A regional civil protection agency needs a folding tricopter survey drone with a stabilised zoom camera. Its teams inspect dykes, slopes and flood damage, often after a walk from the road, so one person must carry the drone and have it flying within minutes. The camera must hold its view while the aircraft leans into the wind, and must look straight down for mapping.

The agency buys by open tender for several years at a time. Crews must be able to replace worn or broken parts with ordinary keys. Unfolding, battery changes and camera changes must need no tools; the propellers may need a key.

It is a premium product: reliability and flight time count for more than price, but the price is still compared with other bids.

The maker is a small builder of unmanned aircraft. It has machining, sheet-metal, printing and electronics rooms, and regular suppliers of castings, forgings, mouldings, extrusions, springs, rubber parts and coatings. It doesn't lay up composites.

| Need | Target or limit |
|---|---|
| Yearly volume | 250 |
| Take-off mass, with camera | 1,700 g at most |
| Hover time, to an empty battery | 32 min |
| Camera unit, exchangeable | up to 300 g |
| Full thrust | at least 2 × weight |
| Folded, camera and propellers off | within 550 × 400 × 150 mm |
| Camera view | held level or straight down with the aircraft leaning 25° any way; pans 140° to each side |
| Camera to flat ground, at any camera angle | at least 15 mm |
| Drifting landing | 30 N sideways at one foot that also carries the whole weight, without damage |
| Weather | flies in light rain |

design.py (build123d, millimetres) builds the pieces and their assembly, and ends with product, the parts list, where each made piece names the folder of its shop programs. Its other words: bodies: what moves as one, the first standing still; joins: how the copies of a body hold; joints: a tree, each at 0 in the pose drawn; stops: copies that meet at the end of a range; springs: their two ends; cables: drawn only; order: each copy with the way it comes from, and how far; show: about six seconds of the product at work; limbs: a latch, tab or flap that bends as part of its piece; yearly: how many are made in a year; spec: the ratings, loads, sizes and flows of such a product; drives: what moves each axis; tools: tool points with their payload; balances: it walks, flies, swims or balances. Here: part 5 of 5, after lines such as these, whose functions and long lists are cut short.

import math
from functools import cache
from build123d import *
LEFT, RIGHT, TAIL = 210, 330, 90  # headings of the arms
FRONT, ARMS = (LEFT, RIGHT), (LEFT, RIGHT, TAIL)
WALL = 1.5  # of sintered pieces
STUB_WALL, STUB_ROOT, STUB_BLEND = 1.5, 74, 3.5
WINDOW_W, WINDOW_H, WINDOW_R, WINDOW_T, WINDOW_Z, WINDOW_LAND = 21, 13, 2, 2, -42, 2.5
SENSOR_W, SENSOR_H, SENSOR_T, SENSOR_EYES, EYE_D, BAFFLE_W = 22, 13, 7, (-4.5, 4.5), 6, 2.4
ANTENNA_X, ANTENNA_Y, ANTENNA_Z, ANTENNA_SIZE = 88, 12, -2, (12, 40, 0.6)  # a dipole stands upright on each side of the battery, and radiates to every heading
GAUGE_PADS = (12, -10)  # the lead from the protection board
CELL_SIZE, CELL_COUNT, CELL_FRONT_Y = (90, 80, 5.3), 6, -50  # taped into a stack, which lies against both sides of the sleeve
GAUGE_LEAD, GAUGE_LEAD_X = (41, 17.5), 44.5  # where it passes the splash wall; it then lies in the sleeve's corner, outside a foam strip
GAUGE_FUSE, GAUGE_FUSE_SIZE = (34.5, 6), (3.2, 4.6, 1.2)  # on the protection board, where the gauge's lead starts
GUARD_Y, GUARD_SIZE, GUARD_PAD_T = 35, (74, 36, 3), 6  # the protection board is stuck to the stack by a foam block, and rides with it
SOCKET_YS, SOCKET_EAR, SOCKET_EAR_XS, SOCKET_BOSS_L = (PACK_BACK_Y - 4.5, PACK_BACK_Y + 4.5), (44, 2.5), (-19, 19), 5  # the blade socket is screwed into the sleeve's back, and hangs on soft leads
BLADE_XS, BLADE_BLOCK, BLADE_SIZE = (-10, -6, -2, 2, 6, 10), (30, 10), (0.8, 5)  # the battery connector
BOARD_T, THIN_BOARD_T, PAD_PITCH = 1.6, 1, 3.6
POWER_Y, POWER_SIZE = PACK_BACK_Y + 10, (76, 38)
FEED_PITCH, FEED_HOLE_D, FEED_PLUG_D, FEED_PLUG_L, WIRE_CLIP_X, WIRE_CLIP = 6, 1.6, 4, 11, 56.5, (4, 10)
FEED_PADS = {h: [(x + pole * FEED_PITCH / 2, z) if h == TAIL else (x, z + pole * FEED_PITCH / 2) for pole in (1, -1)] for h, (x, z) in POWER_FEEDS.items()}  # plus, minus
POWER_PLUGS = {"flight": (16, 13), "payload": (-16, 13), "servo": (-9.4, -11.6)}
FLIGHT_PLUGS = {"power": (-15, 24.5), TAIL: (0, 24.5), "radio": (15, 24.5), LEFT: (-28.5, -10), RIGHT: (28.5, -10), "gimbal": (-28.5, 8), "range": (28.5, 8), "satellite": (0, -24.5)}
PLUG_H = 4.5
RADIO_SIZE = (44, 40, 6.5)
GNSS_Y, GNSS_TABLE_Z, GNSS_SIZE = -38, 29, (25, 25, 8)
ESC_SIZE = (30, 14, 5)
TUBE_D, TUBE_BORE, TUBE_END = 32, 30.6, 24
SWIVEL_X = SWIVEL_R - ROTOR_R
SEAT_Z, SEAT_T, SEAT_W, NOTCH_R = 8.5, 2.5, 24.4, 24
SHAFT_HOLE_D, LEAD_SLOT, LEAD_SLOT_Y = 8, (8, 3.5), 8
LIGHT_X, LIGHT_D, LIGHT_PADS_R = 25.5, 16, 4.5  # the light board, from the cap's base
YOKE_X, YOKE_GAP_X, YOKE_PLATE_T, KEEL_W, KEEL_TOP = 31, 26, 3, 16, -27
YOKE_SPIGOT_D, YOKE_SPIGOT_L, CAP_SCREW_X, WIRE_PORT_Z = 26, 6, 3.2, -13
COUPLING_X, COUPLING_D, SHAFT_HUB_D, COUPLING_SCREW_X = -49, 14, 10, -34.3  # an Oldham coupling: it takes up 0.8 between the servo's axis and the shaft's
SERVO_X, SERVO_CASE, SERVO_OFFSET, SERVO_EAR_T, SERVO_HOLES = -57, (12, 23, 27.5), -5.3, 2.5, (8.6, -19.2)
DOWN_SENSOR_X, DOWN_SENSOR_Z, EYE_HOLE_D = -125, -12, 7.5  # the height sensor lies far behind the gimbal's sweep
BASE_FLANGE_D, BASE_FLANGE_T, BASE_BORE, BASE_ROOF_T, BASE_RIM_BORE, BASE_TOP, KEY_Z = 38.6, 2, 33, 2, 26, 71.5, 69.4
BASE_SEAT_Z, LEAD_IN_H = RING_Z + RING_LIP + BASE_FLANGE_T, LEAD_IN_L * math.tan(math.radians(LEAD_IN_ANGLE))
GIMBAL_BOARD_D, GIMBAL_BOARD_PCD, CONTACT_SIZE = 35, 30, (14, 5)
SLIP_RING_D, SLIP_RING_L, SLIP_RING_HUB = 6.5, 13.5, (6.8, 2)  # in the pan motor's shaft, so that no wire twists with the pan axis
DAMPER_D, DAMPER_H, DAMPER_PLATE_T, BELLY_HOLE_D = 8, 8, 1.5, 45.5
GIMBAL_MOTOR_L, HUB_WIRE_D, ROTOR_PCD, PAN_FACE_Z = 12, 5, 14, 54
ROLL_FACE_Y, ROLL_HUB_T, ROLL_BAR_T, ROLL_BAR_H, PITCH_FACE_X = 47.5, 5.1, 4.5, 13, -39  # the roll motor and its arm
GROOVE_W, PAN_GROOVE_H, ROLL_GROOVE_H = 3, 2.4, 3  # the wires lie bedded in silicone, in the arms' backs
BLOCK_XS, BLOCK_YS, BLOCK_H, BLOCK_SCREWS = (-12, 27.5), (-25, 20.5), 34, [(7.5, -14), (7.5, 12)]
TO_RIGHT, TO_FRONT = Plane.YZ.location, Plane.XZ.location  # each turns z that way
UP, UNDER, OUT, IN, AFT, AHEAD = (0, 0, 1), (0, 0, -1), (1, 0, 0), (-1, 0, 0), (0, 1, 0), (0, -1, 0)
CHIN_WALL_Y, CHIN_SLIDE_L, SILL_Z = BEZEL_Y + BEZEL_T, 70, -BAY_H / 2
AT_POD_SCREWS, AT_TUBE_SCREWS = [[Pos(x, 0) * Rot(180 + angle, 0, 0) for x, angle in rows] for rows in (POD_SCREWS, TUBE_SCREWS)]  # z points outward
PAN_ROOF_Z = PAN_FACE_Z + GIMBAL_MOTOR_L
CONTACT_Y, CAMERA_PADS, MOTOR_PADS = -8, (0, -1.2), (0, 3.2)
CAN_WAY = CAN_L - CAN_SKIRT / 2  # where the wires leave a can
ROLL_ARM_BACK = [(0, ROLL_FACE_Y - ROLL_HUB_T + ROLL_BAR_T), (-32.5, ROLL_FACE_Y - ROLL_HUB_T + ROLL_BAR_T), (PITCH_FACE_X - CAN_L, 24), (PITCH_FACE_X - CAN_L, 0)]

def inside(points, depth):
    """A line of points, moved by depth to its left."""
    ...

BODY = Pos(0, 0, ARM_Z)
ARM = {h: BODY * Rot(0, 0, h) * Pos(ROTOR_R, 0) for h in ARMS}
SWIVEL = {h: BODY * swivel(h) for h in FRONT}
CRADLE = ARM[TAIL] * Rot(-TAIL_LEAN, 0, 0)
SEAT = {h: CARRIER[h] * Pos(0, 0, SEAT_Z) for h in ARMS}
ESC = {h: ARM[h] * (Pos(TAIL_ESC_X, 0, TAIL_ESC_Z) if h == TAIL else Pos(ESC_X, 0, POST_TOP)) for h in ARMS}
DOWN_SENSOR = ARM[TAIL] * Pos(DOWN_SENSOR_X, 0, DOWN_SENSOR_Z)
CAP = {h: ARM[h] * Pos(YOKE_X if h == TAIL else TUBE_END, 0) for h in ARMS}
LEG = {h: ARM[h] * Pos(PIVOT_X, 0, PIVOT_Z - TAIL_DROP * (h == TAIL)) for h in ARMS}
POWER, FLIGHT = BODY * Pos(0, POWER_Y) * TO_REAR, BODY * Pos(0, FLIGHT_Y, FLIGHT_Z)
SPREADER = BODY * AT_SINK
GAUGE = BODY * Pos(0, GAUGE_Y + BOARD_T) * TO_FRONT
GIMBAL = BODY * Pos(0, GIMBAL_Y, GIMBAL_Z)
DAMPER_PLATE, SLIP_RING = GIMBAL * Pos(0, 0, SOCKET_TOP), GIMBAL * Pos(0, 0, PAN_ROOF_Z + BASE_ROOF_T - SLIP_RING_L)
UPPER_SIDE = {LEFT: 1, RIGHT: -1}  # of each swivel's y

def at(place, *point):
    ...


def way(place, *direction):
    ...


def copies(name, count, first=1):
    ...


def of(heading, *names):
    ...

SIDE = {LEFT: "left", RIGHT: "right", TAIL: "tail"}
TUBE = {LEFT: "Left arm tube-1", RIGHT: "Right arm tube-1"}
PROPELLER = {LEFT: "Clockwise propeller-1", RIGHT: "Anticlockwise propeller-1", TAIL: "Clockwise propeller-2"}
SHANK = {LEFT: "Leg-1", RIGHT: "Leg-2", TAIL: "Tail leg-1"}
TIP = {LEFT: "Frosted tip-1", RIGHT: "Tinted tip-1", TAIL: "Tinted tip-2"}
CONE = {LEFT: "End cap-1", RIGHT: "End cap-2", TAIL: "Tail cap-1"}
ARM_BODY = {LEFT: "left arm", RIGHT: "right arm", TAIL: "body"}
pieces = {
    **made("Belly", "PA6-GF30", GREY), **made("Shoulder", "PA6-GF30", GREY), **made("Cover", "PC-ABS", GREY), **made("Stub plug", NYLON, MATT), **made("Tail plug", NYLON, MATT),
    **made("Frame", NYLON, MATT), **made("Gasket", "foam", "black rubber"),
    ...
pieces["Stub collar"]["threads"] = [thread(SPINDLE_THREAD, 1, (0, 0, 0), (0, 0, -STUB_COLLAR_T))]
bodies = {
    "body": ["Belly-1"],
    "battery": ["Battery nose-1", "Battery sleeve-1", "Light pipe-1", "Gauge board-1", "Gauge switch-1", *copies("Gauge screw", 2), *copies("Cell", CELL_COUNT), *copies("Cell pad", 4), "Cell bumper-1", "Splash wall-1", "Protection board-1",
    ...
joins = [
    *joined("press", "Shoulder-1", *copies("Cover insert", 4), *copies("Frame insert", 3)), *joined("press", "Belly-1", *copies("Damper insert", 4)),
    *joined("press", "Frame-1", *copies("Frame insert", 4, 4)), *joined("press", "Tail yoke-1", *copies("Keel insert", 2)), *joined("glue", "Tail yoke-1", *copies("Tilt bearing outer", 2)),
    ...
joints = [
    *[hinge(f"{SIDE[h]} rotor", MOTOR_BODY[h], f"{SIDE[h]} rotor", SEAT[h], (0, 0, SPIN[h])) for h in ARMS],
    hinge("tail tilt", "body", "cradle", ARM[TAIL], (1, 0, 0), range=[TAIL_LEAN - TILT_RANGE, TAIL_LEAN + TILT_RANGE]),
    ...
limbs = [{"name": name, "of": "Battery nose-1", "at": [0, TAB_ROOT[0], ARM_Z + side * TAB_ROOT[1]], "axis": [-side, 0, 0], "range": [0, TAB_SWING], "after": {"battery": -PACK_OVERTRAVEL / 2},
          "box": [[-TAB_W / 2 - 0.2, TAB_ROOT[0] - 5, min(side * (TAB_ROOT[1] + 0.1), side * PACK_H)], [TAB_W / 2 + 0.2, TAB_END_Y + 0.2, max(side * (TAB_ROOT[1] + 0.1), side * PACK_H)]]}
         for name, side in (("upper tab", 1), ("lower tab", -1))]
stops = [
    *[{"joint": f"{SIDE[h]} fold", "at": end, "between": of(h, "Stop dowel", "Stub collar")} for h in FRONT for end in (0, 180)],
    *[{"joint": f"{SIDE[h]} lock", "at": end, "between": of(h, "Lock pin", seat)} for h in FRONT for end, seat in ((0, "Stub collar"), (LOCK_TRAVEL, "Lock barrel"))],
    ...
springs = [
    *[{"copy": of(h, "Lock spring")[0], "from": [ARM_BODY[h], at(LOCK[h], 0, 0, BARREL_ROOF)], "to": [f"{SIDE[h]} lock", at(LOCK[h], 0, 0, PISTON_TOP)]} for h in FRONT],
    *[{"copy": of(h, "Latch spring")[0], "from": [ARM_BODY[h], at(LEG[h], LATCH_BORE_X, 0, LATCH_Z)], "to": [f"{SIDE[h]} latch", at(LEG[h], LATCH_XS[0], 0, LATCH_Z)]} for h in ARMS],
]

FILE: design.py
drives = [
    *[{"joint": f"{SIDE[h]} rotor", "by": of(h, "Motor windings", "Motor bell"), "rated": 0.2, "peak": 0.35, "speed": 36000} for h in ARMS],
    {"joint": "tail tilt", "by": ["Servo-1", "Servo output-1"], "rated": 0.3, "peak": 0.9, "speed": 550},
    {"joint": "pan", "by": ["Pan stator-1", "Pan rotor-1"], "rated": 0.025, "peak": 0.05, "speed": 90},
    {"joint": "roll", "by": ["Gimbal stator-1", "Gimbal rotor-1"], "rated": 0.015, "peak": 0.02, "speed": 90},
    {"joint": "pitch", "by": ["Gimbal stator-2", "Gimbal rotor-2"], "rated": 0.015, "peak": 0.02, "speed": 90},
]


# ---------------------------------------------------------------- wiring
def lead(d, colour, *runs, aside=0.0, pad=None):
    """A cable through corners, each rounded to a good three diameters; a run is (body, place, points), and pad is the run that leaves a solder pad."""
    along = lambda runs, shift: [(body, Vector(at(place, *point)) + Vector(shift, shift, shift)) for body, place, points in runs for point in points]
    corners = along([pad] if pad else [], 0) + along(runs, aside)
    steps = [b[1] - a[1] for a, b in zip(corners, corners[1:])]
    stop = lambda body, point, heading: [body, [round(v, 2) for v in point], [round(v, 3) for v in heading.normalized()]]
    through = [stop(*corners[0], steps[0])]
    for k, (body, point) in enumerate(corners[1:-1]):
        before, after = steps[k], steps[k + 1]
        room = min(before.length * (0.95 if k == 0 else 0.48), after.length * (0.95 if k == len(steps) - 2 else 0.48))
        reach = min(max(4 * d * math.tan(math.radians(before.get_angle(after)) / 2), d), room)
        through += [stop(body, point - before.normalized() * reach, before), stop(body, point + after.normalized() * reach, after)]
    return {"d": d, "finish": f"{colour} rubber", "through": [*through, stop(*corners[-1], steps[-1])]}


def pair(d, colour, *runs):
    """A lead and its black return, side by side."""
    return [lead(d, colour, *runs, aside=0.36 * d), lead(d, "black", *runs, aside=-0.36 * d)]


def loom(d, colours, board, *runs):
    """Wires side by side, each from under its own pad in a row; board is its body, its place, the row's middle, and how far the wires run straight."""
    body, place, (x, y), straight = board
    steps = [k - (len(colours) - 1) / 2 for k in range(len(colours))]
    return [lead(d, colour, *runs, aside=0.6 * d * k, pad=(body, place, [(x + k * PAD_PITCH, y, z) for z in (0, -straight)])) for k, colour in zip(steps, colours)]


def light_leads(h, *runs):
    return loom(0.9, ("black", "red"), (ARM_BODY[h], CAP[h] * Pos(LIGHT_X, 0) * TO_RIGHT, (0, -LIGHT_PADS_R), 7), *runs)


def backward(run):
    return *run[:2], run[2][::-1]


def flight_plug(name, rise=6.5):
    x, y = FLIGHT_PLUGS[name]
    return "body", FLIGHT, [(x, y, BOARD_T + PLUG_H), (x, y, BOARD_T + PLUG_H + rise)]


def power_plug(name):
    return "body", POWER, [(*POWER_PLUGS[name], BOARD_T + PLUG_H), (*POWER_PLUGS[name], BOARD_T + PLUG_H + 7)]


POLES = ((1, "red"), (-1, "black"))


def feed_plug_end(pad, straight):
    return "body", POWER, [(*pad, BOARD_T + FEED_PLUG_L), (*pad, BOARD_T + FEED_PLUG_L + straight)]


def through_swivel(h, z, y):
    """From the frame's side through stub and spindle, at height z, to the speed controller's inner end."""
    hand, up = (1 if h == RIGHT else -1), UPPER_SIDE[h] * z
    return [("body", BODY * Rot(0, 0, h), [(63, 0, z), (100, -hand * 7, z)]), ("body", SWIVEL[h], [(0, up, -8.5)]), (ARM_BODY[h], SWIVEL[h], [(0, up, 7.5)]),
            (ARM_BODY[h], ARM[h], [(SWIVEL_X + 25, hand * 6.5, z)]), (ARM_BODY[h], ESC[h], [(-ESC_SIZE[0] / 2 - 9, y, -3), (-ESC_SIZE[0] / 2, y, -3)])]


def arm_leads(h):
    hand, body = (1 if h == RIGHT else -1), ARM_BODY[h]
    feeds = [lead(2, colour, feed_plug_end(pad, 10), ("body", BODY, [(hand * 57, POWER_Y + 9, pole * FEED_PITCH / 2)]), *through_swivel(h, pole * 2.1, pole * 4))
             for pad, (pole, colour) in zip(FEED_PADS[h], POLES)]
    signal = lead(1.6, "white", flight_plug(h), ("body", BODY, [(hand * 46, 0, 44), (hand * 63, 0, 28), (hand * 61, -4, 0)]), *through_swivel(h, 0, 0))
    phases = [lead(1.5, "black", (body, ESC[h], [(ESC_SIZE[0] / 2, 3 + 2 * k, -3), (ESC_SIZE[0] / 2 + 5, 3 + 2 * k, -3)]),
                   (body, ARM[h], [(-21, LEAD_SLOT_Y - 0.5, -4 - 2 * k), (2 * k, LEAD_SLOT_Y, -4 - 2 * k), (2 * k, LEAD_SLOT_Y, SEAT_Z)])) for k in (-1, 0, 1)]
    light = light_leads(h, (body, ARM[h], [(TUBE_END + 4, -7, -3), (-22, -7, -3)]), (body, ESC[h], [(ESC_SIZE[0] / 2 + 5, -5, -3), (ESC_SIZE[0] / 2, -5, -3)]))
    return [*feeds, signal, *phases, *light]


def tail_leads():
    into = lambda y: ("body", ESC[TAIL], [(-ESC_SIZE[0] / 2 - 12, y, -3), (-ESC_SIZE[0] / 2, y, -3)])
    out_of = lambda y: ("body", ESC[TAIL], [(ESC_SIZE[0] / 2, y, -3), (ESC_SIZE[0] / 2 + 18, y, -3)])
    down_the_stub = lambda x: [flight_plug(TAIL), ("body", BODY, [(x / 2, 48, 45), (x, POWER_Y + 16, 25), (x, POWER_Y + 17, 3), (x / 2, 95, 3)])]
    along_the_tube = lambda y, end: ("body", ARM[TAIL], [(DOWN_SENSOR_X - 25, y, 0), (end, y, 0)])
    feeds = [lead(2, colour, feed_plug_end(pad, 5), ("body", BODY, [(-pole * 4, STUB_ROOT + 12, -4)]), into(pole * 4)) for pad, (pole, colour) in zip(FEED_PADS[TAIL], POLES)]
    servo_back = COUPLING_X - SERVO_CASE[2] - 4.2
    servo = [*pair(1.3, "red", power_plug("servo"), ("body", BODY, [(7, STUB_ROOT + 8, -7)]), along_the_tube(-3, servo_back)), lead(1.1, "orange", *down_the_stub(-11), along_the_tube(3, servo_back))]
    height = pair(1, "blue", *down_the_stub(-7.5), ("body", DOWN_SENSOR, [(-SENSOR_W, 0, SENSOR_T - 2), (-SENSOR_W / 2, 0, SENSOR_T - 2)]))
    phases = [lead(1.5, "black", out_of(4 + 1.7 * k), ("body", ARM[TAIL], [(-82, 10.4, 1.6 * k - 2), (-68, 10.4, WIRE_PORT_Z + 1.6 * k + 3), (-61, 10.4, WIRE_PORT_Z + 1.6 * k), (-48, 10.4, WIRE_PORT_Z + 1.6 * k),
                                                                          (-35, 1, WIRE_PORT_Z + 1.6 * k), (-22, 1, WIRE_PORT_Z + 1.6 * k)]),
                   ("cradle", CRADLE, [(-2 * k, LEAD_SLOT_Y, 2 * k - 14), (-2 * k, LEAD_SLOT_Y, SEAT_Z)])) for k in (-1, 0, 1)]
    light = light_leads(TAIL, ("body", ARM[TAIL], [(YOKE_X + 5, 0, WIRE_PORT_Z + 4), (23, 0, WIRE_PORT_Z + 4), (12, 0, -24), (-12, -1.5, -24), (-23, -1.5, WIRE_PORT_Z), (-35, -1.5, WIRE_PORT_Z),
                                                  (-48, -10.4, WIRE_PORT_Z), (-62, -10.4, WIRE_PORT_Z), (-82, -10.4, -2)]), backward(out_of(-5)))
    return [*feeds, lead(1.6, "white", *down_the_stub(9), into(0)), *servo, *height, *phases, *light]


PAN_WAY = [(0, 52.1), (20.5, 52.1), (29, 48.6), (ROLL_FACE_Y + CAN_WAY, 16.3)]
ROLL_WAY = inside(ROLL_ARM_BACK, ROLL_GROOVE_H - 1.2)[:-1]


def gimbal_leads():
    """They end on each side of the slip ring."""
    back, outer, stator = ROLL_FACE_Y + CAN_WAY, ROLL_WAY[-1][0], ROLL_FACE_Y + GIMBAL_MOTOR_L
    bus, camera = ("red", "black", "white"), ("red", "black", "grey", "grey", "white", "yellow", "green")
    into_ring = lambda y: ("body", SLIP_RING, [(0, y, SLIP_RING_L + 1.2), (0, y, SLIP_RING_L - 0.6)])
    pan_arm = lambda x: [("pan arm", SLIP_RING, [(x, 0, 0.6)]), ("pan arm", GIMBAL, [(x, y, z) for y, z in PAN_WAY])]
    roll_arm = lambda x, z: [("pan arm", GIMBAL, [(x, back, z)]), ("roll arm", GIMBAL, [(x, ROLL_WAY[0][1], z), *[(u, y, z) for u, y in ROLL_WAY[1:]]])]
    from_pads = lambda pads, colours, *runs: loom(0.4, colours, ("body", GIMBAL * Pos(0, 0, BASE_TOP), pads, 1.5), *runs)
    bundle = lambda colours, *runs: [lead(0.4, colour, *runs, aside=0.24 * (k - (len(colours) - 1) / 2)) for k, colour in enumerate(colours)]
    return [*from_pads(MOTOR_PADS, bus, ("body", GIMBAL, [(0, 4.9, PAN_ROOF_Z + 2.5), (0, 4.9, PAN_ROOF_Z)])),
            *from_pads(MOTOR_PADS, bus, into_ring(1.5)), *from_pads(CAMERA_PADS, camera, into_ring(-1)),
            *bundle(bus, *pan_arm(0.95), ("pan arm", GIMBAL, [(0.95, back, 3.9), (0.95, stator, 3.9)])),
            *bundle(bus, ("pan arm", GIMBAL, [(-0.95, stator, -3.9), (-0.95, back, -3.9)]), *roll_arm(-0.95, 0.5), ("roll arm", GIMBAL, [(outer, 4, 0.5), (PITCH_FACE_X - GIMBAL_MOTOR_L, 4, 0.5)])),
            *bundle(camera, *pan_arm(0), *roll_arm(0, -0.5), ("roll arm", GIMBAL, [(outer, 0, -0.5)]), ("camera", GIMBAL, [(BLOCK_XS[0], 0, -0.5)]))]


def battery_leads():
    """The gauge's red wire starts at its fuse. The blade socket's leads each make a quarter turn, so that the protection board can ride with the cells."""
    (x, z), (fuse_x, fuse_z), fuse_y = GAUGE_LEAD, GAUGE_FUSE, GUARD_Y - GAUGE_FUSE_SIZE[2] / 2
    corner = [(x, -66, z - 1), (x, CELL_FRONT_Y - 1, z), (GAUGE_LEAD_X, CELL_FRONT_Y + 5, z + 0.5), (GAUGE_LEAD_X, GUARD_Y - 3, z + 0.5)]
    ends = {"white": [(fuse_x, GUARD_Y, z - 1)], "black": [(fuse_x, GUARD_Y, z - 4)], "red": [(fuse_x, fuse_y, fuse_z + 7), (fuse_x, fuse_y, fuse_z + GAUGE_FUSE_SIZE[1] / 2 - 0.5)]}
    gauge = [lead(0.8, colour, ("battery", BODY, corner + end), aside=0.48 * k, pad=("battery", GAUGE, [(GAUGE_PADS[0] + k * PAD_PITCH, GAUGE_PADS[1], back) for back in (0, -12)]))
             for k, (colour, end) in enumerate(ends.items(), -1)]
    leave, board = SOCKET_YS[0] + 1.5, GUARD_Y + GUARD_SIZE[2] + 0.9
    # The power board faces the rear, so its three plus blades lie on the left.
    return gauge + [lead(2, colour, ("battery", BODY, [(-pole * x, leave, pole * BLADE_BLOCK[1] / 2), (-pole * x, leave, pole * z), (pole * 12, board, pole * z)]))
                    for pole, colour in POLES for x, z in zip(BLADE_XS[3:], (11.5, 14, 16.5))]


PAD_SIDE = [(CONTACT_SIZE[0] / 2 + 7, CONTACT_Y, DAMPER_PLATE_T + 1), (CONTACT_SIZE[0] / 2 + 2, CONTACT_Y, DAMPER_PLATE_T + 1)]
SENSOR_BACK_Y = CHIN_WALL_Y + WALL + SENSOR_T
# Rails. 22.2 V, 48 A peak: cells, protection board with its 60 A fuse, blade connector, shunt on the power board, then two 18 AWG wires to each 30 A speed controller (16 A peak).
#   Each feed plugs into the board; its minus has the pin where its plus has the socket. Each of the three converters has its own 2 A fuse.
#   The gauge board's lead has a resetting 0.1 A fuse where it leaves the protection board.
#   7.4 V, 2 A: converter, its own plug with three 1 A contacts a pole, servo.
#   12 V, 1.5 A: converter, payload lead, contacts, gimbal board, to the pan motor, and through the slip ring to the other two (0.6 A) and the camera (0.25 A).
#   5 V, 2 A: converter, link, flight board, and a current-limited switch each for radio (1.1 A), satellite receiver, forward sensor, height sensor (0.25 A) and lights (0.3 A).
#   3.3 V: regulators on the flight, gimbal and gauge boards; the flight board's lies behind a diode, with its own capacitor.
# Each rotor motor: three phase wires from its speed controller, which takes pulses from the flight board and passes on the light's pair. No encoders and no brakes.
# The servo takes pulses from the flight board's tail plug, which also serves the height sensor. Compass, forward sensor and height sensor each have their own I2C bus.
# Each gimbal motor has its driver and encoder inside, on a bus lead from the gimbal board, which runs on from the roll motor to the pitch motor.
#   That board reads the camera's inertial sensor by two I2C wires; the video is on a twisted pair. These take ten of the slip ring's twelve ways.
# Stop: a command by radio, or the watchdog, ends the pulses. The battery's button opens the protection board's switch, and pulling the pack isolates all.
cables = [
    *arm_leads(LEFT), *arm_leads(RIGHT), *tail_leads(), *gimbal_leads(), *battery_leads(),
    *pair(1.3, "red", flight_plug("power"), ("body", BODY, [(-15, 48, 45), (-16, POWER_Y + 13, 30)]), backward(power_plug("flight"))),
    *pair(1.2, "red", power_plug("payload"), ("body", BODY, [(44, POWER_Y + 13, 11), (64, 46, 9), (64, 18, -27), (28, 0, -28)]), ("body", DAMPER_PLATE, PAD_SIDE)),
    *pair(1, "blue", flight_plug("gimbal"), ("body", BODY, [(-46, 19, 44), (-63, 20, 26), (-62, 16, -28), (-28, 0, -28)]), ("body", DAMPER_PLATE, [(-x, y, z) for x, y, z in PAD_SIDE])),
    *pair(1, "blue", flight_plug("range"), ("body", BODY, [(46, 19, 44), (66, 20, 26), (66, 0, -27), (36, -30, -28), (6, -45, -28), (6, -55, WINDOW_Z + 3), (6, SENSOR_BACK_Y, WINDOW_Z + 3)])),
    *pair(1, "blue", flight_plug("satellite"), ("body", BODY, [(22, -22, 45), (22, GNSS_Y, GNSS_TABLE_Z + 5), (0.425 * GNSS_SIZE[0], GNSS_Y, GNSS_TABLE_Z + 5)])),
    *pair(1, "blue", flight_plug("radio"), ("body", BODY, [(15, 48, 45), (12, POWER_Y + 19, 22), (12, POWER_Y + 20, -6)]), ("body", SPREADER, [(12, 8, RADIO_SIZE[2] + 8), (12, 8, RADIO_SIZE[2])])),
    *[lead(1.1, "grey", ("body", SPREADER, [(hand * RADIO_SIZE[0] / 3, 0, RADIO_SIZE[2] + z) for z in (0, 7)]),
           ("body", BODY, [(hand * 55, 52, -15), (hand * 76, ANTENNA_Y, ANTENNA_Z), (hand * (ANTENNA_X - ANTENNA_SIZE[2]), ANTENNA_Y, ANTENNA_Z)])) for hand in (-1, 1)],
]


# ---------------------------------------------------------------- order of assembly
def put(names, place, direction, travel):
    return {"put": [names] if isinstance(names, str) else names, "from": way(place, *direction), "travel": travel}


def build(name, first, *steps):
    return {"group": name, "steps": [{"put": [first] if isinstance(first, str) else first}, *steps]}


def motor_steps(h):
    return [put(of(h, "Lead sleeve"), SEAT[h], UP, 6), put(of(h, "Motor base", "Motor windings", "Motor bell"), SEAT[h], UP, 10), put(of(h, ("Motor screw", 4)), SEAT[h], UNDER, 25)]


def cap_group(h):
    return build(f"{SIDE[h]} cap", CONE[h], put(of(h, "Light board"), ARM[h], IN, 40), put(TIP[h], ARM[h], OUT, 10))


def leg_steps(h):
    return [put(of(h, "Leg bracket"), LEG[h], UNDER, 10), put(of(h, "Bracket screw"), LEG[h], UNDER, 15), put(of(h, "Latch spring"), LEG[h], OUT, 25), put(of(h, "Leg latch"), LEG[h], OUT, 18),
            put(of(h, "Lug screw"), LEG[h], UNDER, 30),
            build(f"{SIDE[h]} leg", SHANK[h], put(of(h, "Foot"), LEG[h], IN, 25), put(of(h, "Foot dowel"), LEG[h], AHEAD, 22)), put(f"@{SIDE[h]} leg", LEG[h], OUT, 30),
            put(of(h, "Pivot screw"), LEG[h], AHEAD, 25), put(of(h, "Pivot washer"), LEG[h], AFT, 8), put(of(h, "Pivot nut"), LEG[h], AFT, 8)]


def arm_steps(h):
    side, place, aft, (inner_post, outer_post) = SIDE[h], SWIVEL[h], AFT if h == RIGHT else AHEAD, of(h, ("Mount post", 2))
    return [put(of(h, ("Stub insert", 3)), place, UP, 8), put(of(h, "Stub collar"), place, UP, 8), put(of(h, ("Stub screw", 3)), place, UP, 14),
            build(f"{side} knuckle", of(h, "Arm plug"), put(of(h, ("Plug insert", 3)), place, UNDER, 8), put(of(h, "Arm collar"), place, UNDER, 8), put(of(h, ("Plug screw", 3)), place, UNDER, 10),
                  put(of(h, "Stop dowel"), place, UNDER, 8), put(of(h, "Swivel bush"), place, UP, 20)),
            put(f"@{side} knuckle", place, UP, 8), put(of(h, "Swivel washer"), place, UP, 20), put(of(h, "Swivel spindle"), place, UP, 25), put(of(h, "Wire liner"), place, UP, 25), put(TUBE[h], ARM[h], OUT, 85),
            build(f"{side} lock", of(h, "Lock barrel"), put(of(h, "Lock spring"), place, UNDER, 16), put(of(h, "Lock pin"), place, UNDER, 22), put(of(h, "Lock knob"), place, UP, 8)),
            put(f"@{side} lock", place, UP, 20), put(of(h, "Blind grommet"), ARM[h], aft, 8),
            cap_group(h), build(f"{side} end", outer_post, put(f"@{side} cap", ARM[h], OUT, 8), put(of(h, ("End cap screw", 2)), ARM[h], IN, 14)),
            build(f"{side} drive", of(h, "Motor mount"), put(f"@{side} end", ARM[h], OUT, 12), put(inner_post, ARM[h], UNDER, 5), put(of(h, ("Post screw", 4)), ARM[h], UP, 10),
                  *motor_steps(h), put(of(h, "Speed controller"), ARM[h], UNDER, 20)),
            put(f"@{side} drive", ARM[h], OUT, 95), put(of(h, ("Side screw", 2)), ARM[h], aft, 8), *leg_steps(h)]


def pod_steps(name, places=AT_POD_SCREWS):
    return [put(copy, ARM[TAIL] * place, UP, 10) for copy, place in zip(copies(name, len(places)), places)]


def rotor_steps(h):
    return [put(PROPELLER[h], SEAT[h], UP, 15), put(of(h, "Propeller plate"), SEAT[h], UP, 10), put(of(h, ("Propeller screw", 2)), SEAT[h], UP, 14)]


order = [
    {"put": ["Belly-1"]}, put([*copies("Stub plug", 2), "Tail plug-1"], BODY, UP, 25), put("Shoulder-1", BODY, UP, 25),  # bonded, filled and painted before anything goes in
    put(copies("Cover insert", 4) + copies("Frame insert", 3), BODY, UP, 10), put(copies("Damper insert", 4), BODY, UP, 75), *pod_steps("Tube insert", AT_TUBE_SCREWS),
    put("Bezel-1", BODY, AHEAD, 50), put("Window-1", BODY, AHEAD, 50), {"put": ["Range sensor-1"], "path": [[0, 4, 0], [0, 0, 75]]},
    {"put": ["Antenna-1"], "path": [[20, 0, 0], [0, 0, 50]]}, {"put": ["Antenna-2"], "path": [[-20, 0, 0], [0, 0, 50]]},
    put("Heat spreader-1", BODY, UNDER, 25), {"put": ["Radio-1"], "path": [[0, 0, 12], [0, -30, 0], [0, 0, 65]]},
    put(copies("Damper", 4), BODY, UP, 75),
    build("socket", "Payload socket-1", put("Damper plate-1", BODY, UP, 5), put(copies("Socket screw", 4), BODY, UP, 8), put("Contact pad-1", BODY, UP, 8)),
    put("@socket", BODY, UP, 85), put(copies("Damper screw", 4), BODY, UP, 65),
    build("power", "Power board-1", put("Blade plug-1", BODY, AHEAD, 5), put(copies("Feed plug", 6), BODY, AFT, 5)),
    build("frame", "Frame-1", put(copies("Frame insert", 4, 4), BODY, UNDER, 8), put(copies("Bay pad", 2), BODY, AHEAD, 125),
          put("Satellite receiver-1", BODY, UP, 10), put("Flight board-1", BODY, UP, 8), put(copies("Board screw", 4), BODY, UP, 10),
          put("@power", BODY, AFT, 45), put(copies("Board screw", 4, 5), BODY, AFT, 30)),
    put("@frame", BODY, UP, 60), put(copies("Frame screw", 3), BODY, UP, 10), put(copies("Frame screw", 4, 4), BODY, UNDER, 25),
    *arm_steps(LEFT), *arm_steps(RIGHT),
    put("Tail tube-1", BODY, AFT, 30), *pod_steps("Tube screw", AT_TUBE_SCREWS),
    build("tail", "Tail pod-1", *pod_steps("Pod insert"), {"put": ["Range sensor-2"], "path": [[0, 0, 2], [0, -35, 0]]}, put("Speed controller-3", BODY, UP, 8), put("Controller pad-1", BODY, UP, 5),
          put(["Servo-1", "Servo output-1"], ARM[TAIL], OUT, 55), put(copies("Servo screw", 2), ARM[TAIL], OUT, 35),
          put("Servo coupling-1", ARM[TAIL], OUT, 24), put("Spline screw-1", ARM[TAIL], OUT, 25), put("Coupling disc-1", ARM[TAIL], OUT, 20)),  # the screw's head keeps the disc near the axis
    put("@tail", BODY, AFT, 55), *pod_steps("Pod screw"),
    build("yoke", "Tail yoke-1", put(copies("Keel insert", 2), BODY, UNDER, 8), put(["Tilt bearing outer-1", "Tilt bearing inner-1"], BODY, AHEAD, 12), put(["Tilt bearing outer-2", "Tilt bearing inner-2"], BODY, AFT, 14),
          put("Shaft hub-1", BODY, AHEAD, 8)),  # it waits in the yoke's collar for the shaft
    put("@yoke", BODY, AFT, 14), put(copies("Yoke screw", 4), BODY, AFT, 12),
    build("cradle", "Tilt cradle-1", *motor_steps(TAIL)), put("@cradle", CRADLE, UP, 30),
    build("shaft", "Tilt shaft-1", put("Shaft clip-1", CRADLE, AHEAD, 8)), put("@shaft", BODY, AFT, 80), put(copies("Set screw", 3), CRADLE, AFT, 16),
    cap_group(TAIL), put("@tail cap", BODY, AFT, 12), put("Cap screw-1", BODY, UP, 10), *leg_steps(TAIL),
    put("Gasket-1", BODY, UP, 8), put("Cover-1", BODY, UP, 30), put(copies("Sealing washer", 4), BODY, UP, 12), put(copies("Cover screw", 4), BODY, UP, 12),
    build("gimbal", "Gimbal base-1", put("Key dowel-1", BODY, AFT, 8), put(["Pan stator-1", "Pan rotor-1"], BODY, UNDER, 16), put(copies("Pan screw", 4), BODY, UP, 10),
          put(["Slip ring-1", "Slip ring rotor-1"], BODY, UP, 20), put("Wire grommet-1", BODY, UP, 8),
          build("gimbal board", "Gimbal board-1", put("Spring contacts-1", BODY, UP, 5)), put("@gimbal board", BODY, UP, 5), put(copies("Gimbal board screw", 2), BODY, UP, 8),
          build("ring", "Lock ring-1", put("Ring seal-1", BODY, UP, 10)), put("@ring", BODY, UNDER, 14),
          build("pan arm", "Pan arm-1", put("Pan dowel-1", BODY, UP, 8)), put("@pan arm", BODY, UNDER, 8), put(copies("Rotor screw", 4), BODY, UNDER, 10),
          put(["Gimbal stator-1", "Gimbal rotor-1"], BODY, AHEAD, 16), put(copies("Stator screw", 4), BODY, AFT, 10), put("Motor cap-1", BODY, AFT, 5),
          put("Roll arm-1", BODY, AHEAD, 8), put(copies("Rotor screw", 4, 5), BODY, AHEAD, 12),
          put(["Gimbal stator-2", "Gimbal rotor-2"], BODY, OUT, 16), put(copies("Stator screw", 4, 5), BODY, IN, 10), put("Motor cap-2", BODY, IN, 5),
          put("Camera case-1", BODY, OUT, 10), put(copies("Camera insert", 4), BODY, OUT, 10), put(copies("Rotor screw", 4, 9), BODY, OUT, 80),
          {"put": ["Camera block-1"], "path": [[0, 6.4, 0], [55, 0, 0]]}, put(copies("Block screw", 2), BODY, UNDER, 14), put("Thermal pad-1", BODY, OUT, 10), put("Finned cover-1", BODY, OUT, 10),
          put(copies("Camera screw", 4), BODY, OUT, 10), put("Lens ring-1", BODY, AHEAD, 8), put("Cover glass-1", BODY, AHEAD, 8)),
    put("@gimbal", BODY, UNDER, 30),
    build("cells", "Cell-1", *[put(cell, BODY, UP, 8) for cell in copies("Cell", CELL_COUNT - 1, 2)], put("Splash wall-1", BODY, AHEAD, 5), put("Cell bumper-1", BODY, AFT, 8),
          build("protection", "Protection board-1", put("Gauge fuse-1", BODY, AHEAD, 5)), put("@protection", BODY, AFT, 8), put(copies("Cell pad", 2), BODY, UNDER, 5), put(copies("Cell pad", 2, 3), BODY, UP, 5)),
    build("gauge", "Gauge board-1", put(["Gauge switch-1", "Gauge switch button-1"], BODY, AHEAD, 5)),
    build("nose", "Battery nose-1", put("Battery button-1", BODY, AFT, 70), put("Button pad-1", BODY, AFT, 50), put("Light pipe-1", BODY, AFT, 62), put("@gauge", BODY, AFT, 48), put(copies("Gauge screw", 2), BODY, AFT, 48)),
    build("battery", "Battery sleeve-1", put("@cells", BODY, AHEAD, 115), put("Blade socket-1", BODY, AFT, 10), put(copies("Pack screw", 2), BODY, AFT, 10), put("@nose", BODY, AHEAD, 10)),
    put("@battery", BODY, AHEAD, 175),
    *[step for h in ARMS for step in rotor_steps(h)],
]


def flying(turns, seconds, **pose):
    return {"move": {f"{SIDE[h]} rotor": 360 * turns for h in ARMS} | {name.replace("_", " "): value for name, value in pose.items()}, "seconds": seconds, "steady": True}


product = {
    "name": "Folding survey tricopter with gimbal camera",
    "yearly": 250,
    "balances": True,
    "pieces": pieces, "bodies": bodies, "joins": joins, "joints": joints, "limbs": limbs, "stops": stops, "springs": springs, "drives": drives, "cables": cables, "order": order,
    "tools": [{"on": "Payload socket-1", "at": at(GIMBAL, 0, 0, BASE_SEAT_Z), "payload_kg": 0.3}],
    "show": [flying(2, 1, pitch=-30), flying(5, 1.3, tail_tilt=35, pan=75, pitch=-60), flying(8, 1.5, tail_tilt=-25, pan=-90, pitch=-110),
             flying(10, 1, tail_tilt=10, pan=-30, roll=25, pitch=20), flying(12, 0.8, tail_tilt=0, pan=0, roll=-25, pitch=0), flying(13, 0.6, roll=0)],
    "spec": {"grams": 1700, "volts": 22.2, "watts": 210, "run_hours": 0.53,
             "loads": [{"on": copy, "newtons": 15, "way": [0, 0, 1]} for copy in copies("Motor base", 3)]},
}
